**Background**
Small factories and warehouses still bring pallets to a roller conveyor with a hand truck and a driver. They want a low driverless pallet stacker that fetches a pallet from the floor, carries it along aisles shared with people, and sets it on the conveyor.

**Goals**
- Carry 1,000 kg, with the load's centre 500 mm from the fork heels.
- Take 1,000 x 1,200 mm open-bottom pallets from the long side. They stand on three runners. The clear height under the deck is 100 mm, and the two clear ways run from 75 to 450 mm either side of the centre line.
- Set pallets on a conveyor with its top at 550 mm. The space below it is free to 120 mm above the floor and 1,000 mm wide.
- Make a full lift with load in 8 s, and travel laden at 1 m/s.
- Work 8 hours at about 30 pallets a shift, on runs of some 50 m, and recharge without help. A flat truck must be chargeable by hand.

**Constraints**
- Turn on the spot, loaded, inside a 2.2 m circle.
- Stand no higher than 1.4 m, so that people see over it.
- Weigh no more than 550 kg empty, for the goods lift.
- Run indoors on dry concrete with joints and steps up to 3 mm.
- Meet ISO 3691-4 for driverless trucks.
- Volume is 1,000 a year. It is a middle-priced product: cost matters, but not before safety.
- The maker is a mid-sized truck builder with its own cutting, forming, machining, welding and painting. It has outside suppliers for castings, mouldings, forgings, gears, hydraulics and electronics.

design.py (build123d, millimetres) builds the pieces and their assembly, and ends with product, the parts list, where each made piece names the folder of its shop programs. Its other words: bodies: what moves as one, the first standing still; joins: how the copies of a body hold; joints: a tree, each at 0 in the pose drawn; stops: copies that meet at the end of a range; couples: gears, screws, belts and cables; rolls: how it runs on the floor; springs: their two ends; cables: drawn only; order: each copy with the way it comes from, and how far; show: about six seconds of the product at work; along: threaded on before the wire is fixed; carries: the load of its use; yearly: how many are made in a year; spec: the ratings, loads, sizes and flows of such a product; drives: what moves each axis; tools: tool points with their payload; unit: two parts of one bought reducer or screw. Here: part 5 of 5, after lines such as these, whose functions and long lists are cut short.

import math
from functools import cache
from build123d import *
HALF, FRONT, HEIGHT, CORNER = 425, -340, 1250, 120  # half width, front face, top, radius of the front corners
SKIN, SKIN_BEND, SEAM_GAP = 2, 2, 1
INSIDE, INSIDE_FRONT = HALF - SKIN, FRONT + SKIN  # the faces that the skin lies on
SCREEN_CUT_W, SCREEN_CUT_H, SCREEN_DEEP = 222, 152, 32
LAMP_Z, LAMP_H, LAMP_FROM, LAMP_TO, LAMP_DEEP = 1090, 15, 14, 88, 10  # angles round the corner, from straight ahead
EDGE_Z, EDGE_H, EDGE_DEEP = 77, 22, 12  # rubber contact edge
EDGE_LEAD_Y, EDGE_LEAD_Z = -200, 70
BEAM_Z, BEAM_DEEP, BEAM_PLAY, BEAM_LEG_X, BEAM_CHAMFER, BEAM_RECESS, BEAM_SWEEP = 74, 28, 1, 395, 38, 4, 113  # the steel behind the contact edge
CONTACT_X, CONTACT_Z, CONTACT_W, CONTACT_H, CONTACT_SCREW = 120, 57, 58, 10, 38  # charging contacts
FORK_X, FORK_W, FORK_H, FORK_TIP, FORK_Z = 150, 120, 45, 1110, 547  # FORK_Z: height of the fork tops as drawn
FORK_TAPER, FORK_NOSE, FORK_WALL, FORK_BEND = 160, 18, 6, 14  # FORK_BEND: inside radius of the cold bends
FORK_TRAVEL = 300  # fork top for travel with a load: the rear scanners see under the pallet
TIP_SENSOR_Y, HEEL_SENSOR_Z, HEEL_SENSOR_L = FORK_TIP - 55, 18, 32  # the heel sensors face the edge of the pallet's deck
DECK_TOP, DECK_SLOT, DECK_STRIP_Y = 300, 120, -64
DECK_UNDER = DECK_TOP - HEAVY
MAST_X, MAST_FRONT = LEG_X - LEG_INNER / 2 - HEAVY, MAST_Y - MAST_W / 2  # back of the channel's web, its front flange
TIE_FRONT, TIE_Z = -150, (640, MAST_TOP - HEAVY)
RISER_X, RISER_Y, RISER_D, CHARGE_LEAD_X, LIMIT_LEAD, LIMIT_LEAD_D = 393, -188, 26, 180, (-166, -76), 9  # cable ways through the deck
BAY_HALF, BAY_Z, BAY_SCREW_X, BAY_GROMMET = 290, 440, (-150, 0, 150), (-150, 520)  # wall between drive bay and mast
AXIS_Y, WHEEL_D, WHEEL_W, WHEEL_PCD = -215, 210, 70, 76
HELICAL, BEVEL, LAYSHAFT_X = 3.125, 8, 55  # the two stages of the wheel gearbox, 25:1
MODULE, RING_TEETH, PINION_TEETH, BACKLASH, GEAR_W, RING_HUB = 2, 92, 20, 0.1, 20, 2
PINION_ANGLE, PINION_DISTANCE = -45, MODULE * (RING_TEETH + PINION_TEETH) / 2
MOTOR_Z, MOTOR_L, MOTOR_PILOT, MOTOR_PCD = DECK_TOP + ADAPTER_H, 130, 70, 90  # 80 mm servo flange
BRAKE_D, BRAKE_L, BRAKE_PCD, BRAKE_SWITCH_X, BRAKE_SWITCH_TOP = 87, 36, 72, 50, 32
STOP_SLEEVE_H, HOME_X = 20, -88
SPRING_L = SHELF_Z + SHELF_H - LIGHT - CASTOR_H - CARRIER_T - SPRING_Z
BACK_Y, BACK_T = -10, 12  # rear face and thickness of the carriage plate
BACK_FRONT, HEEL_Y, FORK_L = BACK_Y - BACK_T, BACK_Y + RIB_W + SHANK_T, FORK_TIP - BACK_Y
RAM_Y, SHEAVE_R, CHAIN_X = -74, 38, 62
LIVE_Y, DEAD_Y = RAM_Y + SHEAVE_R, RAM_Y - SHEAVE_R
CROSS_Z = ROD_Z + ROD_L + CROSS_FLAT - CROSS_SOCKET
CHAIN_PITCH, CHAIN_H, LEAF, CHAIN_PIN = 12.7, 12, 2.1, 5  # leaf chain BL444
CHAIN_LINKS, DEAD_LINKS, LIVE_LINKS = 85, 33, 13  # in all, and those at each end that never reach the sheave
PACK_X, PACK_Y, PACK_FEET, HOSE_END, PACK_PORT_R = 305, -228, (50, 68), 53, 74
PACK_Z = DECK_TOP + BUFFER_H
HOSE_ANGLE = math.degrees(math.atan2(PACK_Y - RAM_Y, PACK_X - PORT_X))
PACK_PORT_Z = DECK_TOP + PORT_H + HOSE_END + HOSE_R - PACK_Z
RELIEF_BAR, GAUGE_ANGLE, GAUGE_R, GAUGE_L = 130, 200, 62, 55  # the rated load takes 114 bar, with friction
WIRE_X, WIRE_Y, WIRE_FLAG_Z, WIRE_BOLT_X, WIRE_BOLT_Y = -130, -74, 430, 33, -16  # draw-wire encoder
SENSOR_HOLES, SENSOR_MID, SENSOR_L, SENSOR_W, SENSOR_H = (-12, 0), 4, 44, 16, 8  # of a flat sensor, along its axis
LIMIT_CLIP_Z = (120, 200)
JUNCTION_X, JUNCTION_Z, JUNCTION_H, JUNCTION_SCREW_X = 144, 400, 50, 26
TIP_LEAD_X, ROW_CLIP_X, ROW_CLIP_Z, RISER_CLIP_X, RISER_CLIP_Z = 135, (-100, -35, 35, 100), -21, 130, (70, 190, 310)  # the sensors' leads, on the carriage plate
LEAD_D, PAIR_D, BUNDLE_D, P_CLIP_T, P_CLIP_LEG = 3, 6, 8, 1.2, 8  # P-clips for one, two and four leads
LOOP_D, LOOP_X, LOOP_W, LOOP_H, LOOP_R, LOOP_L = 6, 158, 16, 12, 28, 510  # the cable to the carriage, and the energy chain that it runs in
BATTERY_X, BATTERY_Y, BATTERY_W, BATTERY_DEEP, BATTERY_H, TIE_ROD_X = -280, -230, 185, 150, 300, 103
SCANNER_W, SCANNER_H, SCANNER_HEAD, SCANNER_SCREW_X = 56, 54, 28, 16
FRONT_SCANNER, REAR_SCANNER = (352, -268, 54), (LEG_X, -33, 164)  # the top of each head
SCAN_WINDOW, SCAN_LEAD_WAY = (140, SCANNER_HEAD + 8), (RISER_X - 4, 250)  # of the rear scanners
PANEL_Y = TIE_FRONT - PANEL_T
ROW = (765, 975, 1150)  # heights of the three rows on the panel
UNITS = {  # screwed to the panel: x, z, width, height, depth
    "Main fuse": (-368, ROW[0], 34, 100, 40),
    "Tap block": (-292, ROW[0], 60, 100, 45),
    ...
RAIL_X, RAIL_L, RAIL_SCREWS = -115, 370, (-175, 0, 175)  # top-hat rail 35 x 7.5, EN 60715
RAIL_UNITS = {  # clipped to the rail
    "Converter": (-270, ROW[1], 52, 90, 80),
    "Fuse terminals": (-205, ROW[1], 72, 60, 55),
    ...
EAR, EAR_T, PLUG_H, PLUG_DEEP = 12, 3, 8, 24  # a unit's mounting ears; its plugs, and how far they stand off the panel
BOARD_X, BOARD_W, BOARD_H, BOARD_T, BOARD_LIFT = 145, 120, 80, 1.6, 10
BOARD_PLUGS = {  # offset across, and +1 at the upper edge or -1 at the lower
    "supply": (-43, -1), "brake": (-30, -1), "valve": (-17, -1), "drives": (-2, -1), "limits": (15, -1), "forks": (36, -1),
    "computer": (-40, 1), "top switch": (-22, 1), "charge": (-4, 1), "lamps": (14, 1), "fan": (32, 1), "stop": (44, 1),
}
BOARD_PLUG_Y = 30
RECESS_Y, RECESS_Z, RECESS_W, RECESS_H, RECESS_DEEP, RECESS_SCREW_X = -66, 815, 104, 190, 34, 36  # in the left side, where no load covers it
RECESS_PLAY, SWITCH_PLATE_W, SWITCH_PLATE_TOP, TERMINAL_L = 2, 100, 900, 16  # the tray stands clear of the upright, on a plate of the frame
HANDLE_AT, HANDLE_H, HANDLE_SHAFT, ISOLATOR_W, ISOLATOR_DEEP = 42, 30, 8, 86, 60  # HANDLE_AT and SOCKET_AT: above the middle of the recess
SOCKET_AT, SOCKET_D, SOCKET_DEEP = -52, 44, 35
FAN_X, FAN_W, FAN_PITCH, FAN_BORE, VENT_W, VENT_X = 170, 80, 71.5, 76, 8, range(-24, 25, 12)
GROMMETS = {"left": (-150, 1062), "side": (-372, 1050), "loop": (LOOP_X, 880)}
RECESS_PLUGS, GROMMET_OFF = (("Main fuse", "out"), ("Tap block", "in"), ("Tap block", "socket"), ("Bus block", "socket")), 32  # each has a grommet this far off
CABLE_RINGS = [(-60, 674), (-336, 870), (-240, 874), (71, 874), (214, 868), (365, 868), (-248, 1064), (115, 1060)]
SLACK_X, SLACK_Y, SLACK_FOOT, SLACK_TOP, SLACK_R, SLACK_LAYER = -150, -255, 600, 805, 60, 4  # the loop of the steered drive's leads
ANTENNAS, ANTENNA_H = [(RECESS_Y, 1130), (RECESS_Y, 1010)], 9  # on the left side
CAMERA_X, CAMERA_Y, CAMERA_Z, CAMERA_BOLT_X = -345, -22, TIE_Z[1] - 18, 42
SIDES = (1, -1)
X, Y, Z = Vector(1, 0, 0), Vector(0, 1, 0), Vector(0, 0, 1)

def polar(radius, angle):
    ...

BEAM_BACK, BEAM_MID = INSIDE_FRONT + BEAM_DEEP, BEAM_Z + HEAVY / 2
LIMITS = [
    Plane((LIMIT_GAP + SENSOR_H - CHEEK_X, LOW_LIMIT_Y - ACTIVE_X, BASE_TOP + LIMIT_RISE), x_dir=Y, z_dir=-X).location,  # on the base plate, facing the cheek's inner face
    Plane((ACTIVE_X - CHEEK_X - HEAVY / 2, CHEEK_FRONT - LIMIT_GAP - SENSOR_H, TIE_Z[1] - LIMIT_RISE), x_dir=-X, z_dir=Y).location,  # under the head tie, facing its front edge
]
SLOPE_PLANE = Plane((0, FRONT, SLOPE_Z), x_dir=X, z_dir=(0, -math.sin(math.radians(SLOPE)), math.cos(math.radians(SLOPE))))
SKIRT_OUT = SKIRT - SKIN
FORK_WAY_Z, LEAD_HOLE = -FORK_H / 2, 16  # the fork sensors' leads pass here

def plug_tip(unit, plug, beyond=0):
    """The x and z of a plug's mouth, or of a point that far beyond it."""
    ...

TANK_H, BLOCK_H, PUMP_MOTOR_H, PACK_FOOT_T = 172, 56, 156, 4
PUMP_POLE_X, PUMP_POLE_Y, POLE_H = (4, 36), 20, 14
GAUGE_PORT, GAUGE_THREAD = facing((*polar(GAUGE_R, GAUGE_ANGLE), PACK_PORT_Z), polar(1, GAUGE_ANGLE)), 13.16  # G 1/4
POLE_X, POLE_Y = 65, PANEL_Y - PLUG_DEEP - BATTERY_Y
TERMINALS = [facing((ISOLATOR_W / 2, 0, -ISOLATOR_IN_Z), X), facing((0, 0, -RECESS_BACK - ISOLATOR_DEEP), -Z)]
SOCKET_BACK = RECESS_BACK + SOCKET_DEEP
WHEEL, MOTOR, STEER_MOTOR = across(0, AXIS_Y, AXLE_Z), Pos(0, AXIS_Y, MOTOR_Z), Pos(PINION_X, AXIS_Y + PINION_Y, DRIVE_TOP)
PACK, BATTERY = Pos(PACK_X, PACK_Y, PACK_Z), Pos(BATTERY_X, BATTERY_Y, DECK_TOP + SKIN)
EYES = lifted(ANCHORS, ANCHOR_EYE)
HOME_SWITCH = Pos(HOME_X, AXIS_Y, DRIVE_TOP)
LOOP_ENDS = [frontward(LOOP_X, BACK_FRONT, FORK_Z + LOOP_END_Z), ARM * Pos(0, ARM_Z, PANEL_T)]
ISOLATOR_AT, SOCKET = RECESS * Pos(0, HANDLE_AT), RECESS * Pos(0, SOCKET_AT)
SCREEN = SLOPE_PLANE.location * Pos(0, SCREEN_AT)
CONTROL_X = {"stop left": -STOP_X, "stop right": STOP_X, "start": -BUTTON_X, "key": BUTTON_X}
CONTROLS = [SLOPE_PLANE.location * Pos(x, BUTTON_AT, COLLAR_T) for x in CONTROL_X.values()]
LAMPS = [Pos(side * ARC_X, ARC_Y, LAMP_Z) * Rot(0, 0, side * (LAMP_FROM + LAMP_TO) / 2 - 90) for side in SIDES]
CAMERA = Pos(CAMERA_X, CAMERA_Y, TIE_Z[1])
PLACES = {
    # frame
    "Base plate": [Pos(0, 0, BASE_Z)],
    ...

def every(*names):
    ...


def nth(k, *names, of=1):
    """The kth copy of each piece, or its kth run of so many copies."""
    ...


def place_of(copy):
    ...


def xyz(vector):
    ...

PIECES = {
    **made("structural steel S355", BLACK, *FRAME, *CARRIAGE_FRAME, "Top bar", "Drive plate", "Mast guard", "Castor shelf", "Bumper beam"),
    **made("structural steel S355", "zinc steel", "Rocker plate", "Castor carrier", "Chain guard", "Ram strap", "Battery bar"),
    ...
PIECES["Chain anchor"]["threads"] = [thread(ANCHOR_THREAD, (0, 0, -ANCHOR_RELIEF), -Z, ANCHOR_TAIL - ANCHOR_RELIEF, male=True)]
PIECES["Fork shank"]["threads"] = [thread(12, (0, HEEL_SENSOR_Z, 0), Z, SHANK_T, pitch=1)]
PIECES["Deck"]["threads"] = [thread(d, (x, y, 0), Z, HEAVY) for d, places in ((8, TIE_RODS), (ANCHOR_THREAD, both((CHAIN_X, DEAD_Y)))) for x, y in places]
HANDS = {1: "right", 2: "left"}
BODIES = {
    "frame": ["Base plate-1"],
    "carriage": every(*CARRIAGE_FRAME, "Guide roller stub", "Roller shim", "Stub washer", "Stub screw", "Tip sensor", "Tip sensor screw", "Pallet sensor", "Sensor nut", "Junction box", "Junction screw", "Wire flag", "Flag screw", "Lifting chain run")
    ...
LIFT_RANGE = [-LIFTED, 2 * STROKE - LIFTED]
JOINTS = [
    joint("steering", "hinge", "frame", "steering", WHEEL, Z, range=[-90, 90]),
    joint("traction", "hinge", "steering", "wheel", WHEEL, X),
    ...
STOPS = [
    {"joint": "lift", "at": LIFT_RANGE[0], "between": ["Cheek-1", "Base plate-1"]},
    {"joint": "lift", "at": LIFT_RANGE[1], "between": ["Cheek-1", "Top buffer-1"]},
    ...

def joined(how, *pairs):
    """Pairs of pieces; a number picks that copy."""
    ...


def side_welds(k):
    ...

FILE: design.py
JOINS = [
    *joined("weld", ("Bulkhead", "Deck"), ("Wheel guard", "Deck"), ("Wheel guard", "Base plate"), ("Switch plate", "Middle tie"), ("Chain lug", "Carriage plate"), *side_welds(1), *side_welds(2)),  # MAG fillet welds
    *joined("weld", ("Console top", "Console wall")),  # TIG, ground flush
    *joined("press", *[(standoff, "Console top") for standoff in every("Roof standoff")]),  # clinched
    *joined("press", *zip(every("Rocker bush"), every("Rocker plate")), *zip(every("Guide bush"), ["Castor shelf-1"] * 4 + ["Castor shelf-2"] * 4)),
    *joined("press", *zip(every("Guide pin"), ["Castor carrier-1"] * 2 + ["Castor carrier-2"] * 2), ("Steering flag", "Motor adapter"), *[(dowel, "Deck") for dowel in every("Drive dowel")]),
    *joined("press", *[(f"Axle pin-{2 * k - 1 + n}", seat) for k in (1, 2, 3, 4) for n in (0, 1) for seat in (f"Roller axle-{k}", nth((k + 1) // 2, "Rocker plate", of=2)[n])]),
    *joined("press", *[(ring, f"Roller core-{k}") for k in (1, 2, 3, 4) for ring in nth(k, "Roller bearing outer", of=2)]),
    *joined("press", *zip(every("Sheave bearing outer"), every("Sheave"))),
    *joined("clamp", ("Encoder hub", "Traction rotor")),
    *joined("clamp", *[(name, "Rail") for name in RAIL_UNITS], *zip(every("Contact block"), every("Stop button body", "Start button body", "Key switch body"))),  # by their own spring clips
    *joined("glue", ("Drive tyre", "Wheel centre"), *zip(every("Roller tread"), every("Roller core"))),  # bonded as sold
    *joined("crimp", *[(end, "Hose") for end in every("Hose end")]),
    *joined("press", ("Key switch lock", "Key switch body")),  # the barrel is caught in its body as sold
    *joined("linked", ("Key ring", "Key switch lock"), ("Spare key", "Key ring")),
    *joined("glue", ("Screen frame", "Screen case"), ("Screen display", "Screen case")),  # bonded as sold
    *joined("glue", ("Screen gasket", "Screen case"), ("Contact edge", "Skirt"), *[(lens, "Console wall") for lens in every("Lamp lens")], *zip(every("Lamp strip"), every("Lamp lens"))),
]


# ---------------------------------------------------------------- harness
def cable(d, colour, *corners, radius=None):
    """A cable along those corners, each rounded to that radius or to four diameters; a corner lies on the frame unless it names its body."""
    bodies = [corner[0] if isinstance(corner[0], str) else "frame" for corner in corners]
    points = [Vector(*corner[-3:]) for corner in corners]
    legs = [b - a for a, b in zip(points, points[1:])]
    ways = [leg.normalized() for leg in legs]
    through = [(bodies[0], points[0], ways[0])]
    for k in range(1, len(legs)):
        room = min(legs[k - 1].length / (1 if k == 1 else 2), legs[k].length / (1 if k == len(legs) - 1 else 2))
        back = min((radius or 4 * d) * math.tan(math.radians(ways[k - 1].get_angle(ways[k])) / 2) + d / 2, room)
        through += [(bodies[k], points[k] - ways[k - 1] * back, ways[k - 1]), (bodies[k], points[k] + ways[k] * back, ways[k])]
    through.append((bodies[-1], points[-1], ways[-1]))
    kept = [step for step, after in zip(through[1:-1], through[2:]) if (after[1] - step[1]).length > 1 and (step[1] - points[0]).length > 1]
    return {"d": d, "finish": f"{colour} plastic", "through": [[body, xyz(at), xyz(way)] for body, at, way in (through[0], *kept, through[-1])]}


LANE_Y, BOARD_LANE_Y = PANEL_Y - PLUG_DEEP, PANEL_Y - 42  # the harness lies this far off the panel
LOW, MID, TOP = 660, 875, 1066  # the lanes below the bottom, the middle and the top row
LEFT_GAP_X, GAP_X, SIDE_X = -163, -3, 228  # ways up through the bottom row
BEHIND, SENSOR_TAIL = TIE_FRONT + 28, SENSOR_MID - SENSOR_L / 2  # the lane behind the panel; where a flat sensor's lead leaves


def tail(unit, plug, lane):
    """From a plug to a lane."""
    if unit == "Board":
        x, side = BOARD_PLUGS[plug]
        x, z = BOARD_X + x, ROW[1] + side * BOARD_PLUG_Y
        return [(x, PANEL_Y - BOARD_LIFT - BOARD_T, z), (x, BOARD_LANE_Y, z), (x, BOARD_LANE_Y, lane)]
    x, z = plug_tip(unit, plug)
    return [(x, LANE_Y, z), (x, LANE_Y, lane)]


def into(unit, plug, lane):
    return tail(unit, plug, lane)[::-1]


def link(d, colour, start, end, lane):
    """From plug to plug; two that nearly face each other are joined on a slant."""
    a, b = tail(*start, lane), tail(*end, lane)
    if abs(a[-1][0] - b[-1][0]) < 8 * d and (a[0][2] - lane) * (b[0][2] - lane) < 0:
        a, b = tail(*start, (a[0][2] + lane) / 2), tail(*end, (b[0][2] + lane) / 2)
    return cable(d, colour, *a, *b[::-1])


def up_the_gap(x, lane, to):
    """From the low lane, between two units, to a plug on the middle lane."""
    return [(x, LANE_Y, LOW), (x, LANE_Y, lane), *into(*to, lane)]


def on(place, *points):
    return [tuple((place * Pos(*point)).position) for point in points]


def control_lead(k, pole, colour, to, lane):
    start, bend = on(CONTROLS[k], (5 * pole, -19, -38), (5 * pole, -45, -38))
    return cable(5, colour, start, bend, (*bend[:2], lane), *into(*to, lane))


def lamp_lead(lamp, side):
    return cable(4, "white", *on(lamp, (CORNER - LAMP_DEEP - 3, 0, LAMP_H / 2), (40, 0, LAMP_H / 2)), (side * 270, BOARD_LANE_Y - 20, TOP - 8), *into("Board", "lamps", TOP - 8))


def scanner_leads(side, hand):
    """Up the riser at the side; that of the rear scanner comes through the lower bulkhead."""
    (x, y, z), (rear_x, rear_y, rear_z), (way_x, way_z) = FRONT_SCANNER, REAR_SCANNER, SCAN_LEAD_WAY
    front = [(x, y, z + SCANNER_H), (x, y, 170), (RISER_X + 14, RISER_Y, 240), (RISER_X + 14, RISER_Y, MID + 12)]
    rear = [(rear_x, rear_y, rear_z + SCANNER_H), (rear_x, rear_y, way_z), (way_x, rear_y - 40, way_z), (way_x, RISER_Y, way_z), (way_x, RISER_Y, MID + 4)]
    return [cable(6, "yellow", *[(side * x, y, z) for x, y, z in lead], *into("Safety controller", f"{end} {hand}", lead[-1][2])) for end, lead in (("front", front), ("rear", rear))]


def from_recess(d, colour, plug, *before):
    """From isolator or socket, behind the panel and through the plug's own grommet."""
    x, z = plug_tip(*plug, GROMMET_OFF + 2)
    return cable(d, colour, *before, (x, before[-1][1], z), *into(*plug, z))


def charge_lead(side, colour, *onward):
    """From the back of a contact's holder, under the bumper beam and up behind it."""
    x, y, notch = side * (CONTACT_X + CONTACT_SCREW), BEAM_BACK + 16, (side * CHARGE_LEAD_X, INSIDE_FRONT + 15)
    return cable(8, colour, (x, INSIDE_FRONT + 16, CONTACT_Z), (x, y, CONTACT_Z), (x, y, 130), (*notch, 220), (*notch, 600), *onward)


def through_grommet(name, off, *before):
    x, z = GROMMETS[name]
    return [*before, (x + off, before[-1][1], z), (x + off, LANE_Y, z)]


def through_bay_wall(off, lane, *before):
    x, z = BAY_GROMMET
    return [*before, (x + off, before[-1][1], z), (x + off, LANE_Y, z), (x + off, LANE_Y, lane)]


def carriage_leads(side):
    """The two sensors of a fork. The left pair crosses the carriage plate in a row of clips; all four leads rise in clips to the junction box."""
    x, row_y, riser_y, half = side * FORK_X, BACK_FRONT - P_CLIP_T - PAIR_D / 2, BACK_FRONT - P_CLIP_T - BUNDLE_D / 2, LEAD_D / 2
    under = -FORK_WALL - SENSOR_H / 2
    tip = [(x, TIP_SENSOR_Y + SENSOR_TAIL, under), (x, TIP_SENSOR_Y - 80, under), (side * TIP_LEAD_X, FORK_TIP - 210, FORK_WAY_Z), (side * TIP_LEAD_X, row_y, FORK_WAY_Z)]
    pallet = [(x, HEEL_Y - HEEL_SENSOR_L, HEEL_SENSOR_Z), (x, BACK_Y + 6, HEEL_SENSOR_Z), (x - side * 7, riser_y, HEEL_SENSOR_Z)]
    leads = []
    for lead, way in ((tip, 1), (pallet, -1)):
        riser = RISER_CLIP_X + way * half, riser_y - side * half
        if side < 0:
            z = ROW_CLIP_Z - way * half
            lead += [(-TIP_LEAD_X + 8, row_y, z)] * (way < 0) + [(ROW_CLIP_X[-1] + 8, row_y, z), (*riser, z)]
        else:
            lead += [(*riser, RISER_CLIP_Z[0] - 25)]
        leads.append(cable(LEAD_D, "black", *[("carriage", x, y, FORK_Z + z) for x, y, z in (*lead, (*riser, JUNCTION_Z - JUNCTION_H / 2))]))
    return leads


def carriage_feed():
    """The energy chain, and the cable that runs through it from the junction box to the interface board."""
    moving, fixed = [(end * Pos(0, 0, LOOP_H / 2)).position for end in LOOP_ENDS]
    centre = Vector(LOOP_X, moving.Y - LOOP_R, (moving.Z + fixed.Z + math.pi * LOOP_R - LOOP_L) / 2)
    bight = [["ram", xyz(centre + Vector(0, *polar(LOOP_R, -a))), xyz((0, *polar(1, -a - 90)))] for a in (0, 90, 180)]
    run = [["carriage", xyz(moving), xyz(-Z)], *bight, ["frame", xyz(fixed), xyz(Z)]]
    box = ["carriage", xyz((LOOP_X, moving.Y, FORK_Z + JUNCTION_Z - JUNCTION_H / 2)), xyz(-Z)]
    feed = cable(LOOP_D, "black", tuple(fixed), (LOOP_X, fixed.Y, GROMMETS["loop"][1]), (LOOP_X, BOARD_LANE_Y, GROMMETS["loop"][1]), *tail("Board", "forks", MID)[1::-1])
    return [{"d": LOOP_H, "finish": "black plastic", "through": run}, {**feed, "through": [box, *run, *feed["through"][1:]]}]


def aerial_lead(y, z, off):
    """Its slack lets the upright stand off the frame while the lead is plugged in."""
    way_x, way_z = GROMMETS["side"]
    slack = [(14 - HALF, y, z), (way_x + 90, y, z), (way_x + 90, BEHIND + 12, way_z + off)]
    return cable(3, "black", *slack, (way_x - 2, BEHIND + 12, way_z + off), (way_x - 2, LANE_Y, way_z + off), *into("Router", "aerials", way_z + off))


def chain_span(side):
    x = side * CHAIN_X
    ends = [eye.position.Z + links * CHAIN_PITCH + CHAIN_H / 2 for eye, links in ((EYES[0], DEAD_LINKS), (EYES[2], LIVE_LINKS))]
    over = [["ram", xyz((x, RAM_Y - polar(SHEAVE_R, a)[0], CROSS_Z + polar(SHEAVE_R, a)[1])), xyz((0, *polar(1, 90 - a)))] for a in range(0, 181, 45)]
    halves = [["frame", [x, DEAD_Y, ends[0]], [0, 0, 1]], *over[:3]], [*over[2:], ["carriage", [x, LIVE_Y, ends[1]], [0, 0, -1]]]
    return [{"d": CHAIN_H, "finish": "blackened steel", "through": half} for half in halves]


def turning(*points):
    return [("steering", x, AXIS_Y + y, MOTOR_Z + z) for x, y, z in points]


def steered_lead(d, colour, start, layer, y, *onward):
    """Torsion cable from the steered drive. The six leads meet on the steering axis in two layers, stand in a free loop before the panel, and are tied in a cable ring."""
    out, ring_x = layer * SLACK_LAYER, CABLE_RINGS[0][0]
    loop = [(x, SLACK_Y + y, z) for x, z in ((out, SLACK_TOP + out), (SLACK_X - out, SLACK_TOP + out), (SLACK_X - out, LOW - out))]
    return cable(d, colour, *turning(*start, (out, y, SLACK_FOOT - MOTOR_Z)), *loop, (ring_x, LANE_Y + y, LOW - out), *onward, radius=SLACK_R + out)


POLE_Z, PUMP_POLE_Z = DECK_TOP + SKIN + BATTERY_H + POLE_H, PACK_Z + TANK_H + BLOCK_H + PUMP_MOTOR_H + POLE_H
CLIPPED = LIMIT_LEAD[0], MAST_FRONT + P_CLIP_T + LEAD_D / 2
LOW_LIMIT_END, = on(LIMITS[0], (SENSOR_TAIL, 0, SENSOR_H / 2))
LOW_LIMIT_LEAD = [LOW_LIMIT_END, (LOW_LIMIT_END[0], CLIPPED[1], LOW_LIMIT_END[2]), (*CLIPPED, LIMIT_CLIP_Z[0] - 20), (*CLIPPED, LIMIT_CLIP_Z[1] + 20)]
LOW_LIMIT_LEAD += [(*LIMIT_LEAD, DECK_UNDER - 20), (*LIMIT_LEAD, DECK_TOP + 70), (BAY_GROMMET[0] - 3, -118, DECK_TOP + 140)]
PUMP_POLES = [(PACK_X + x, PACK_Y + PUMP_POLE_Y) for x in PUMP_POLE_X]
CABLES = [
    *chain_span(1),
    *chain_span(-1),
    {"d": 1, "finish": "steel", "through": [["frame", [WIRE_X, WIRE_Y, DECK_TOP + 76], [0, 0, 1]], ["carriage", [WIRE_X, WIRE_Y, FORK_Z + WIRE_FLAG_Z], [0, 0, 1]]]},
    # power, 25 mm2
    cable(10, "red", (BATTERY_X - POLE_X, LANE_Y, POLE_Z), (BATTERY_X - POLE_X, LANE_Y, POLE_Z + 18), *into("Main fuse", "in", LOW + 28)),
    cable(10, "red", *on(ISOLATOR_AT * TERMINALS[0], (0, 0, TERMINAL_L)), *into("Main fuse", "out", RECESS_Z + HANDLE_AT)),
    from_recess(10, "red", ("Tap block", "in"), *on(ISOLATOR_AT * TERMINALS[1], (0, 0, TERMINAL_L))),
    link(10, "red", ("Tap block", "out"), ("Main contactor", "in"), LOW + 12),
    link(10, "red", ("Main contactor", "out"), ("Bus block", "plus"), MID - 20),
    cable(10, "black", (BATTERY_X + POLE_X, LANE_Y, POLE_Z), (BATTERY_X + POLE_X, LANE_Y, LOW), *into("Bus block", "minus", LOW)),
    link(10, "red", ("Bus block", "pump plus"), ("Pump controller", "plus"), MID + 5),
    link(10, "black", ("Bus block", "pump minus"), ("Pump controller", "minus"), MID - 6),
    link(10, "red", ("Pump controller", "motor plus"), ("Pump contactor", "in"), MID),
    cable(10, "red", *tail("Pump contactor", "out", MID - 25), (*PUMP_POLES[0], MID - 25), (*PUMP_POLES[0], PUMP_POLE_Z)),
    cable(10, "black", *tail("Pump controller", "motor minus", MID), (*PUMP_POLES[1], PUMP_POLE_Z + 50), (*PUMP_POLES[1], PUMP_POLE_Z)),
    # charging, 16 mm2
    charge_lead(-1, "red", (-250, -260, MID + 20), *into("Charge contactor", "in", MID + 20)),
    link(8, "red", ("Charge contactor", "out"), ("Tap block", "charge"), MID),
    charge_lead(1, "black", (100, LANE_Y - 20, LOW), *into("Bus block", "charge", LOW)),
    from_recess(8, "red", ("Tap block", "socket"), *on(SOCKET, (-10, -6, -SOCKET_BACK), (-10, -6, SOCKET.position.X - plug_tip("Tap block", "socket")[0]))),
    from_recess(8, "black", ("Bus block", "socket"), *on(SOCKET, (10, -6, -SOCKET_BACK), (10, -6, -SOCKET_BACK - 57)), (-280, BEHIND, plug_tip("Bus block", "socket", GROMMET_OFF + 2)[1])),
    # drives: single cores of 16 mm2 to the traction drive and 10 mm2 to its motor, with slack for the steering's sweep; 6 mm2 and 4 x 4 mm2 for the steering
    *[link(d, colour, ("Bus block", f"{axis.lower()} {pole}"), (f"{axis} drive", pole), lane + rise) for axis, d, lane in (("Traction", 8, MID - 6), ("Steering", 5.5, MID - 22)) for colour, pole, rise in (("red", "plus", 0), ("black", "minus", -7))],
    *[steered_lead(7, "orange", [(-53, y, MOTOR_L - 15), (-53, y, 180)], -1, y, *into("Traction drive", phase, 650)) for phase, y in zip("UVW", (-10, 0, 10))],
    steered_lead(6, "green", [(0, 0, MOTOR_L + BRAKE_L + 28)], 1, 0, *into("Traction drive", "encoder", 650)),
    steered_lead(4, "black", [(0, BRAKE_D / 2, MOTOR_L + 20), (0, 62, MOTOR_L + 20), (0, 62, 200)], 1, 7, *up_the_gap(GAP_X + 4, MID + 18, ("Board", "brake"))),
    steered_lead(4, "yellow", [(BRAKE_SWITCH_X, 0, MOTOR_L + BRAKE_SWITCH_TOP), (BRAKE_SWITCH_X, 0, 205)], 1, -7, *up_the_gap(GAP_X + 9, MID + 14, ("Safety controller", "brake"))),
    cable(12, "orange", *on(STEER_MOTOR, (38, 0, 172), (38, 0, 250)), *into("Steering drive", "motor", 640)),
    cable(6, "green", *on(STEER_MOTOR, (0, 0, 212), (0, 0, 270)), *into("Steering drive", "encoder", 660)),
    cable(4, "yellow", *on(PACK * GAUGE_PORT, (0, 0, GAUGE_L), (0, 0, GAUGE_L + 25)), (180, -270, 600), (SIDE_X, -225, 690), (SIDE_X, -225, 800), (SIDE_X, LANE_Y, ROW[1]), (SIDE_X, LANE_Y, TOP - 10), *into("Safety controller", "load", TOP - 10)),
    cable(4, "black", *on(PACK, (-22, -76, PACK_PORT_Z + 17), (-22, -76, 280)), (SIDE_X, -285, 680), (SIDE_X, -285, 800), (SIDE_X, BOARD_LANE_Y, MID + 18), *into("Board", "valve", MID + 18)),
    # control supply
    link(5, "red", ("Tap block", "control"), ("Converter", "plus"), MID),
    control_lead(3, -1, "grey", ("Converter", "key"), TOP + 2),
    link(4, "red", ("Tap block", "precharge"), ("Precharge relay", "in"), MID + 12),
    link(4, "red", ("Precharge relay", "out"), ("Bus block", "precharge"), MID),
    link(5, "black", ("Bus block", "control"), ("Converter", "minus"), MID + 6),
    link(6, "grey", ("Converter", "out"), ("Fuse terminals", "in"), TOP - 10),
    link(5, "grey", ("Fuse terminals", "computer"), ("Computer", "supply"), TOP),
    link(5, "grey", ("Fuse terminals", "safety"), ("Safety controller", "supply"), TOP - 10),
    link(5, "grey", ("Fuse terminals", "router"), ("Router", "supply"), MID + 24),
    link(5, "grey", ("Fuse terminals", "board"), ("Board", "supply"), MID + 18),
    link(4, "grey", ("Fuse terminals", "traction"), ("Traction drive", "logic"), MID - 12),
    link(4, "grey", ("Fuse terminals", "steering"), ("Steering drive", "logic"), MID - 8),
    link(4, "grey", ("Fuse terminals", "pump"), ("Pump controller", "logic"), MID + 12),
    # stop circuit
    *[control_lead(k, 1, "yellow" if "stop" in name else "grey", ("Safety controller", name), TOP + 8) for k, name in enumerate(CONTROL_X)],
    *scanner_leads(1, "right"),
    *scanner_leads(-1, "left"),
    cable(4, "yellow", (HALF + SKIRT_OUT, EDGE_LEAD_Y, EDGE_LEAD_Z), (BEAM_LEG_X - 20, EDGE_LEAD_Y, EDGE_LEAD_Z), (BEAM_LEG_X - 20, EDGE_LEAD_Y, 180), (RISER_X + 5, RISER_Y, 230), (RISER_X + 5, RISER_Y, TOP - 6), *into("Safety controller", "edge", TOP - 6)),
    cable(4, "yellow", *through_grommet("side", 4, *on(SOCKET, (0, 12, -SOCKET_BACK), (0, 12, -SOCKET_BACK - 20), (60, 12, -SOCKET_BACK - 20), (60, GROMMETS["side"][1] - RECESS_Z - SOCKET_AT, -SOCKET_BACK - 20))), *into("Safety controller", "socket", GROMMETS["side"][1])),
    link(5, "yellow", ("Safety controller", "main"), ("Main contactor", "coil"), MID),
    cable(5, "yellow", *tail("Safety controller", "pump", TOP - 16), (SIDE_X - 5, LANE_Y, TOP - 16), (SIDE_X - 5, LANE_Y, MID + 14), *into("Pump contactor", "coil", MID + 14)),
    link(4, "yellow", ("Safety controller", "precharge"), ("Precharge relay", "coil"), TOP - 20),
    cable(5, "green", *tail("Traction drive", "speed", LOW), *up_the_gap(GAP_X - 10, MID + 8, ("Safety controller", "speed"))),
    link(5, "green", ("Steering drive", "angle"), ("Safety controller", "angle"), MID + 8),
    cable(5, "green", *through_bay_wall(3, LOW - 60, (BAY_GROMMET[0] + 3, -108, DECK_TOP + 62)), *up_the_gap(LEFT_GAP_X, MID + 8, ("Safety controller", "height"))),
    link(5, "yellow", ("Safety controller", "drives"), ("Traction drive", "stop"), MID),
    link(5, "yellow", ("Safety controller", "board"), ("Board", "stop"), TOP - 16),
    # CAN, with the safe-torque-off pair from drive to drive
    link(5, "purple", ("Computer", "bus"), ("Board", "computer"), TOP + 6),
    link(5, "purple", ("Board", "drives"), ("Traction drive", "bus in"), MID),
    link(5, "purple", ("Traction drive", "bus out"), ("Steering drive", "bus in"), MID - 16),
    link(5, "purple", ("Steering drive", "bus out"), ("Pump controller", "bus"), MID - 16),
    cable(5, "purple", (BATTERY_X, LANE_Y, POLE_Z), (BATTERY_X, LANE_Y, LOW - 12), *into("Steering drive", "battery", LOW - 12)),
    # Ethernet, sound and radio
    link(5, "blue", ("Computer", "router"), ("Router", "computer"), TOP - 4),
    link(4, "blue", ("Safety controller", "router"), ("Router", "safety"), MID + 20),
    link(5, "blue", ("Computer", "ceiling"), ("Ceiling camera", "lead"), TOP + 12),
    link(4, "grey", ("Computer", "speaker"), ("Speaker", "lead"), TOP + 12),
    cable(6, "blue", *on(SCREEN, (0, -55, 1 - SCREEN_DEEP), (0, -55, -100)), *into("Computer", "screen", TOP + 8)),
    cable(5, "blue", *through_grommet("left", -3, *on(CAMERA, (0, -16, -18)), (CAMERA_X, BEHIND, CAMERA_Z), (CAMERA_X, BEHIND, GROMMETS["left"][1])), *into("Computer", "pallet", GROMMETS["left"][1])),
    *[aerial_lead(y, z, off) for (y, z), off in zip(ANTENNAS, (2, -2))],
    # the interface board's loads and sensors
    link(4, "grey", ("Board", "charge"), ("Charge contactor", "coil"), TOP - 12),
    cable(3, "black", (FAN_X + 7, PANEL_Y - 12, ROW[2] - FAN_W / 2), (FAN_X + 7, PANEL_Y - 12, TOP + 20), *into("Board", "fan", TOP - 20)),
    *[lamp_lead(lamp, side) for lamp, side in zip(LAMPS, SIDES)],
    cable(3, "black", *on(HOME_SWITCH, (-18, 0, 4), (-38, 0, 4), (-38, 0, 90)), (HOME_X - 38, LANE_Y, 480), (HOME_X - 38, LANE_Y, LOW), *up_the_gap(GAP_X, MID + 24, ("Board", "limits"))),
    cable(3, "black", *through_bay_wall(-3, LOW, *LOW_LIMIT_LEAD), *up_the_gap(GAP_X - 4, MID + 27, ("Board", "limits"))),
    cable(3, "black", *through_grommet("left", 3, *on(LIMITS[1], (SENSOR_TAIL, 0, SENSOR_H / 2), (LIMITS[1].position.X - GROMMETS["left"][0] - 3, 0, SENSOR_H / 2)), (GROMMETS["left"][0] + 3, BEHIND, GROMMETS["left"][1] + 50)), *into("Board", "top switch", GROMMETS["left"][1])),
    *carriage_leads(1),
    *carriage_leads(-1),
    *carriage_feed(),
]


# ---------------------------------------------------------------- order of assembly
def put(copies, way=None, travel=None):
    step = {"put": [copies] if isinstance(copies, str) else copies}
    return step if way is None else {**step, "from": xyz(way), "travel": travel}


def moved(copies, *path):
    return {**put(copies), "path": [xyz(move) for move in path]}


def axial(copies, travel=60, way=1):
    """Copies that go in along their own axes: one step for each direction."""
    steps = {}
    for copy in copies:
        steps.setdefault(tuple(xyz(Plane(place_of(copy)).z_dir * way)), []).append(copy)
    return [put(group, direction, travel) for direction, group in steps.items()]


def screwed(*names, travel=60):
    return [step for name in names for step in axial(every(name), travel)]


def group(name, *steps):
    return {"group": name, "steps": list(steps)}


def roller_steps(k):
    bearings = [put(nth(n, "Roller bearing inner", "Roller bearing outer"), way, 40) for n, way in ((2 * k - 1, X), (2 * k, -X))]
    return group(f"roller {k}", put(nth(k, "Roller core", "Roller tread")), *bearings)


def rocker_steps(k):
    eyes = [group(f"rocker plate {n}", put(nth(n, "Rocker plate")), put(nth(n, "Rocker bush"), X, 20)) for n in (2 * k - 1, 2 * k)]
    outer, inner = (nth(k, "Axle shim", of=4)[n::2] for n in (0, 1))
    threaded = [put(inner, X, 130), *[put(f"@roller {n}", X, 130) for n in (2 * k - 1, 2 * k)], put(outer, X, 30), put(f"@rocker plate {2 * k - 1}", X, 30)]
    rocker = group(f"rocker {k}", put(f"@rocker plate {2 * k}"), put(nth(k, "Roller axle", of=2), X, 30), *threaded, *axial(nth(k, "Axle pin", of=4), 40))
    return [roller_steps(2 * k - 1), roller_steps(2 * k), *eyes, rocker, put(f"@rocker {k}", -Z, 80), put(nth(k, "Rocker pin"), X * SIDES[k - 1], 200)]


def castor_steps(k):
    """Shelf, suspension and castor are put together on the bench, and screwed to the frame as one."""
    pair = lambda name: nth(k, name, of=2)
    suspension = group(f"suspension {k}", put(nth(k, "Castor carrier")), put(pair("Guide pin"), Z, 30))
    springs = [moved(pair("Castor spring"), -4 * Z, -100 * Y), put(pair("Guide washer"), -Y, 60), suspension, put(f"@suspension {k}", -Z, 160), put(pair("Guide clip"), -Y, 60)]
    wheel = [put(nth(k, "Castor plate", "Castor fork", "Castor wheel"), -Z, 60), *axial(nth(k, "Castor screw", of=4), 20)]
    return [group(f"castor {k}", put(nth(k, "Castor shelf")), *axial(nth(k, "Guide bush", of=4), 30), *springs, *wheel), put(f"@castor {k}", -Y, 250)]


def fork_steps(k):
    box = [put(nth(k, "Fork")), put(nth(k, "Heel rib", of=2), -Z, 50), put(nth(k, "Fork floor"), -Z, 50), put(nth(k, "Fork nose"), Y, 50)]
    return [group(f"fork {k}", *box, put(nth(k, "Fork shank"), -Y, 60)), put(f"@fork {k}", Y, 50), put(nth(k + 2, "Heel rib", of=2), Z, 450)]


def scanner_steps(k):
    """The front scanner and the rear one of a side, each on its bracket."""
    hung = lambda n, holder: [put(nth(n, "Scanner")), put(nth(k, holder), Z, 30), *axial(nth(n, "Scanner screw", of=2))]
    front = group(f"front scanner {k}", *hung(k, "Scanner cradle"), put(nth(k, "Scanner bracket"), Z, 60), *axial(nth(k, "Cradle screw", of=2)))
    rear = group(f"rear scanner {k}", *hung(k + 2, "Rear scanner bracket"))
    return [front, put(f"@front scanner {k}", -Y, 250), rear, put(f"@rear scanner {k}", Y, 250)]


def limit_steps(k):
    switch = group(f"limit {k}", put(nth(k, "Limit bracket")), *axial(nth(k, "Limit switch"), 20), *axial(nth(k, "Limit switch screw", of=2), 20))
    return [switch, put(f"@limit {k}", Y, 200)]


def sheave_steps(k):
    out = X * SIDES[k - 1]
    return group(f"sheave {k}", put(nth(k, "Sheave")), put(nth(k, "Sheave bearing inner", "Sheave bearing outer"), out, 40), put(nth(k, "Sheave clip"), out, 20))


def anchor_steps(k):
    return group(f"anchor {k}", put(nth(k, "Chain anchor")), put(nth(k, "Anchor lock nut"), -Z, 60))


SLOPE_OUT = SLOPE_PLANE.z_dir
ORDER = [
    # the frame is welded, reamed in line and coated
    put("Base plate-1"),
    put(every("Scanner shoe"), -Y, 50),
    put(every("Mast channel"), Z, 50),
    put(every("Frame side"), Z, 300),
    put(every("Leg floor"), -Z, 50),
    put(every("Leg end"), Y, 400),
    put(every("Leg top"), Z, 300),
    put("Wheel guard-1", Z, 1250),
    put(every("Lower bulkhead"), Z, 300),
    put(every("Pillar"), Z, 300),
    put("Deck-1", -Y, 400),
    put("Bulkhead-1", -Y, 250),
    put(every("Middle tie", "Head tie"), -Y, 250),
    put("Switch plate-1", -X, 50),
    put("Seam post-1", X, 50),
    put("Seam post-2", -X, 50),
    put("Hoop-1", -Y, 250),
    # wheels
    *rocker_steps(1),
    *rocker_steps(2),
    *screwed("Rocker clip", travel=15),
    *castor_steps(1),
    *castor_steps(2),
    *screwed("Shelf screw", travel=120),
    # the steered drive is built on the bench; it slides in from the front once the chains' anchors are in
    group("traction motor", put(every("Traction stator", "Traction rotor")), put(every("Motor key", "Brake key"), X, 60)),
    group("adapter", put("Motor adapter-1"), *screwed("Steering flag")),
    group(
        "drive",
        put(every("Gearbox housing", "Gearbox input", "Gearbox layshaft", "Gearbox output")),
        put(every("Wheel centre", "Drive tyre"), -X, 120),
        *screwed("Wheel screw"),
        put("Ring gear-1", Z, 100),
        put(every("Slewing inner ring", "Slewing outer ring"), Z, 100),
        put("Drive plate-1", Z, 100),
        *screwed("Slewing screw", "Stop sleeve", "Stop screw", "Home switch", "Home switch screw", travel=80),
        put("@adapter", Z, 100),
        *screwed("Adapter screw", travel=80),
        put("@traction motor", Z, 60),
        *screwed("Motor screw", travel=25),
        put(every("Brake disc", "Brake body"), Z, 80),
        put(every("Encoder case", "Encoder hub"), Z, 40),
        *screwed("Brake screw"),
        group("steering motor", put(every("Steering motor", "Steering shaft")), put("Pinion key-1", Vector(*polar(1, PINION_ANGLE + 180)), 40), put("Pinion-1", -Z, 40), put("Pinion clip-1", -Z, 15)),
        put("@steering motor", Z, 100),
        *screwed("Steering motor screw", travel=25),
    ),
    # the ram and its sensors go in from the rear, before the carriage
    put(every("Cylinder barrel", "Cylinder rod"), Y, 150),
    *screwed("Cylinder screw", travel=40),
    moved(every("Hose", "Hose end"), 20 * Z, -45 * X, 250 * Y),
    group("bay wall", put("Bay wall-1"), put(every("Grommet")[-1], -Y, 20)),
    put("@bay wall", -Y, 250),
    *screwed("Bay wall screw"),
    put("Ram strap-1", Y, 150),
    *screwed("Strap screw", "Height encoder", "Height encoder screw", travel=20),
    *limit_steps(1),
    *limit_steps(2),
    *screwed("Limit bracket screw", "Lead clip", "Lead clip screw", travel=20),
    group("loop arm", put("Loop arm-1"), *axial(["Loop end-2"], 20), *axial(nth(2, "Loop end screw", of=2), 20)),
    put("@loop arm", Y, 200),
    *screwed("Loop arm screw", travel=20),
    *[anchor_steps(k) for k in (1, 2, 3, 4)],
    *[moved(f"@anchor {k}", 90 * Z, 200 * Y) for k in (1, 2)],
    put("@drive", -Y, 300),
    *screwed("Drive dowel", "Drive screw", travel=40),
    group(
        "carriage",
        put("Carriage plate-1"),
        put("Cheek-1", X, 50),
        put("Cheek-2", -X, 50),
        put(every("Chain lug"), -Y, 100),
        *fork_steps(1),
        *fork_steps(2),
        *screwed("Roller shim", travel=20),
        *[put(nth(k, "Guide roller stub", "Guide roller"), X * side, 40) for k, side in enumerate((1, 1, -1, -1), 1)],
        *screwed("Stub washer", "Stub screw", "Tip sensor", "Tip sensor screw", "Pallet sensor", "Sensor nut", "Junction box", "Junction screw", "Wire flag", "Flag screw", travel=40),
        *screwed("P-clip", "Riser clip", "P-clip screw", travel=20),
        *axial(["Loop end-1"], 20),
        *axial(nth(1, "Loop end screw", of=2), 20),
        *[put(f"@anchor {k}", Z, 60) for k in (3, 4)],
        put(every("Anchor nut"), -Z, 40),
    ),
    put("@carriage", Z, 800),
    *[sheave_steps(k) for k in HANDS],
    group("crosshead", put("Crosshead-1"), put("@sheave 1", X, 50), put("@sheave 2", -X, 50), *screwed("Journal clip", travel=15)),
    moved("@crosshead", 60 * Z, 200 * Y),
    # each chain is reeved over its sheave, and pinned to both anchors
    *[{**put(nth(k, "Fixed chain run", "Lifting chain run")), "in_place": "threaded"} for k in HANDS],
    *[moved(f"Anchor pin-{k}", 28 * side * X, 90 * Z, 14 * Y, -40 * side * X, 250 * Y) for k, side in enumerate(SIDES, 1)],
    *axial(nth(2, "Anchor pin", of=2), 30),
    put(every("Anchor clip"), Z, 15),
    put("Chain guard-1", Z, 300),
    *screwed("Crosshead bolt", travel=80),
    group("top bar", put("Top bar-1"), *screwed("Top buffer", travel=20)),
    put("@top bar", Z, 50),
    *screwed("Top bar screw"),
    # hydraulics, battery and electrics
    *screwed("Pack buffer", travel=20),
    group("power pack", put(every("Pack tank", "Pack block", "Pack motor")), *screwed("Pack tie bolt", "Pressure sensor", travel=230)),
    put("@power pack", Vector(*polar(1, HOSE_ANGLE)), 300),
    *screwed("Pack screw", travel=1000),
    put("Battery tray-1", -Y, 250),
    *screwed("Tie rod", "Tray nut", travel=340),
    moved("Battery-1", 30 * Z, -250 * Y),
    *screwed("Battery bar", "Battery nut", travel=30),
    *scanner_steps(1),
    *scanner_steps(2),
    *screwed("Bracket screw", travel=200),
    put("Pallet camera-1", Y, 80),
    *screwed("Camera screw", travel=20),
    group(
        "panel",
        put("Panel-1"),
        put(every("Grommet")[:-1], -Y, 20),
        *screwed("Rail", "Rail screw", "Standoff", "Interface board", "Board screw", "Fan", "Fan screw"),
        *[moved(f"{name}-1", (RAIL_X - RAIL_L / 2 - x - w) * X, -100 * Y) for name, (x, _, w, *_) in reversed(RAIL_UNITS.items())],
        put(every(*UNITS), -Y, 100),
        *screwed("Unit screw", "Cable ring", "Cable ring screw"),
    ),
    moved("@panel", -10 * Y, 700 * Z),
    *screwed("Panel screw", travel=20),
    # isolator and socket go on the frame, and are wired to the panel while the left side is still open
    put("Switch recess-1", -X, 80),
    put("Isolator handle-1", -X, 80),
    moved("Handle nut-1", 30 * X, 150 * Y),
    moved(every("Isolator", "Charging socket"), 30 * X, 150 * Y),
    *screwed("Recess screw"),
    # the skin
    put("Bumper beam-1", -Y, 400),
    *screwed("Beam screw"),
    group("bumper", put("Skirt-1"), *[put(nth(k, "Contact holder", "Contact pad"), Y, 30) for k in HANDS], *screwed("Contact screw")),
    put("@bumper", -Y, 400),
    *screwed("Skirt screw"),
    put("Contact edge-1", -Y, 400),
    put("Upright right-1", X, 250),
    group("left upright", put("Upright left-1"), *screwed("Aerial", "Aerial nut")),
    put("@left upright", -X, 250),
    *screwed("Upright screw"),
    group("roof", put("Console top-1"), put(every("Roof standoff"), Z, 30)),
    group(
        "console",
        put("Console wall-1"),
        put("@roof", Z, 100),
        *[put(nth(k, "Lamp lens"), -Plane(lamp).x_dir, 60) for k, lamp in enumerate(LAMPS, 1)],
        *[put(nth(k, "Lamp strip"), -Plane(lamp).x_dir, 40) for k, lamp in enumerate(LAMPS, 1)],
        group("screen", put(every("Screen case", "Screen frame", "Screen display")), put("Screen gasket-1", -SLOPE_OUT, 40)),
        put("@screen", SLOPE_OUT, 60),
        put("Screen clamp-1", -SLOPE_OUT, 60),
        *screwed("Clamp screw", "Collar", travel=20),
        *[put(copies, SLOPE_OUT, 40) for copies in (nth(1, "Stop button body", "Stop button head"), nth(2, "Stop button body", "Stop button head"), every("Start button body", "Start button cap"), every("Key switch body", "Key switch lock"))],
        *axial(every("Control nut"), 30, -1),
        *axial(every("Contact block"), 30, -1),
    ),
    # the console comes down a little ahead of its place, free all round, and is pushed back onto the hoop's front
    moved("@console", 3 * Z, -5 * Y, 250 * Z),
    *screwed("Console screw", "Roof washer", "Roof screw"),
    put("Spare key-1", SLOPE_OUT, 60),
    {**put("Key ring-1"), "in_place": "opened"},
    put("Mast guard-1", Z, 1250),
    *screwed("Guard screw"),
    put("Cover-1", -Y, 300),
    *screwed("Cover screw"),
]


def forks_to(lift):
    return {"ram": lift / 2, **{f"{hand} sheave": round(math.degrees(lift / 2 / SHEAVE_R)) for hand in HANDS.values()}}

RATED_KG, LOAD_CENTRE = 1000, 500
product = {
    "name": "Driverless low-mast pallet stacker",
    "yearly": 1000,
    "pieces": PIECES,
    "bodies": BODIES,
    "joins": JOINS,
    "joints": JOINTS,
    "stops": STOPS,
    "couples": [
        {"follows": "lift", "drive": "ram", "ratio": 2, "cable": True},  # the chains double the ram's travel
        {"follows": "pinion", "drive": "steering", "ratio": -RING_TEETH / PINION_TEETH, "between": ["Pinion-1", "Ring gear-1"]},
        {"follows": "layshaft", "drive": "traction", "ratio": -BEVEL, "between": ["Gearbox layshaft-1", "Gearbox output-1"], "unit": True},
        {"follows": "rotor", "drive": "layshaft", "ratio": -HELICAL, "between": ["Gearbox input-1", "Gearbox layshaft-1"], "unit": True},
    ],
    "springs": [{"copy": f"Castor spring-{k}", "from": [f"{HANDS[(k + 1) // 2]} suspension", xyz(at.position)], "to": ["frame", xyz(at.position + Z * SPRING_L)]} for k, at in enumerate(PLACES["Castor spring"], 1)],
    "drives": [
        {"joint": "traction", "by": ["Traction stator-1", "Traction rotor-1"], "rated": 55, "peak": 140, "speed": 720, "brake": True},  # 2.4 N m x 25 x 0.92; 1.3 m/s
        {"joint": "steering", "by": ["Steering motor-1", "Steering shaft-1"], "rated": 150, "peak": 175, "speed": 90},  # the reducer's 40 N m x 4.6
        # 124 bar, and the relief valve's 130, less friction: at most 1150 kg on the forks; its brake is the pack's check valve
        {"joint": "ram", "by": ["Cylinder barrel-1", "Cylinder rod-1"], "rated": 23000, "peak": 24100, "speed": 51, "brake": True},
    ],
    "tools": [{"on": "Fork-1", "at": [0, HEEL_Y + LOAD_CENTRE, FORK_Z], "payload_kg": RATED_KG}],
    "rolls": {
        "along": [0, 1, 0],
        "wheels": [["traction", "Drive tyre-1"], *[[f"load roller {k}", f"Roller tread-{k}"] for k in (1, 2, 3, 4)], *[[f"{hand} castor wheel", f"Castor wheel-{k}"] for k, hand in HANDS.items()]],
        "driven_by": "traction",
    },
    # Battery rail, 24 V 80 Ah: fuse 150 A, isolator, tap block, main contactor, bus block. It feeds the traction drive (40 A, 100 A peak, fuse 60 A), the
    #   steering drive (20 A, fuse 30 A) and the pump controller (130 A). Each has its own cables to its motor, and each encoder its own to its drive.
    #   The precharge relay fills the capacitors of all three for a second before the main contactor closes. The pump contactor lies between
    #   controller and motor, and closes while the controller's output is off. The frame carries no current.
    # Charging rail, 29 V 50 A: the two contacts, dead behind the charge contactor until the machine has docked, and the socket in the recess, which
    #   also charges a flat battery; its pilot contact bars driving. Each has a fuse of 60 A in the tap block.
    # Control rail, 24 V 10 A, from the converter (fuse 15 A, ahead of the main contactor), which the key's second pole turns on, through the fuse
    #   terminals: computer (with screen, cameras and speaker), router, safety controller (with the four scanners, height encoder and pressure sensor),
    #   interface board, and the logic of both drives and the pump controller. Encoders and CAN therefore stay alive through an emergency stop.
    # Interface board: switches brake (0.9 A), lowering valve (0.8 A), charge contactor, lamps and fan; reads the home switch, both limit
    #   switches, and through the energy chain the fork-tip and pallet sensors. The battery reports on the CAN bus.
    # Stop circuit: both stop buttons, key, start button, contact edge, scanners, the brake's monitoring contact, the pressure sensor and the encoders
    #   for speed, angle and height go to the safety controller. A person in a field stops travel and lift on a ramp; then safe torque off, pump
    #   contactor and brake follow. A stop button or the edge drops these at once, and the main contactor too. Before it gives torque again, both
    #   contactors' mirror contacts must show them open, and the brake's contact must show it closed. Brake and lowering valve hang on two of its
    #   outputs, one for their feed and one for their gate driver, and close by their springs. It refuses to lift more than the rated load.
    # Fields and speeds: the safety controller picks them from its own speed, angle, height and load signals. Full speed is allowed only with the forks
    #   within 20 mm of FORK_TRAVEL, where the rear scanners see under the pallet and along its flanks, or empty and right down. At any other height, and
    #   in a laden turn of over 10 degrees, no corner of truck or load goes faster than 0.3 m/s. The forks pass down through the rear scan plane only
    #   at a standstill, after the space under them was seen clear; only then is their outline, or the pallet's, blanked. The last 300 mm to a charger or
    #   conveyor, with the fields drawn in, are driven at 0.1 m/s: the laden truck stops from that within the rubber of the contact edge.
    "cables": CABLES,
    "order": ORDER,
    "show": [
        {"move": forks_to(LIFT_RANGE[0]), "seconds": 1.2},  # forks down
        {"move": {"traction": -330}, "seconds": 1.2},  # back into the pallet
        {"move": forks_to(LIFT_RANGE[1]), "seconds": 1.6},  # lift it above the conveyor
        {"move": {"traction": 0}, "seconds": 1.2},  # draw it out
        {"move": forks_to(FORK_TRAVEL - FORK_Z), "seconds": 1},  # down to travel height
        {"move": {"steering": 90}, "seconds": 0.8},  # set the wheel for a turn on the spot
        {"move": {"steering": 0, **forks_to(0)}, "seconds": 0.8},
    ],
    "carries": [{"on": ["Fork-1", "Fork-2"], "newtons": round(9.81 * RATED_KG)}],
    "spec": {"size": [2 * (HALF + SKIRT_OUT + EDGE_DEEP), FORK_TIP - FRONT + SKIRT_OUT + EDGE_DEEP, HEIGHT], "grams": 480000, "volts": 24, "run_hours": 8},
}
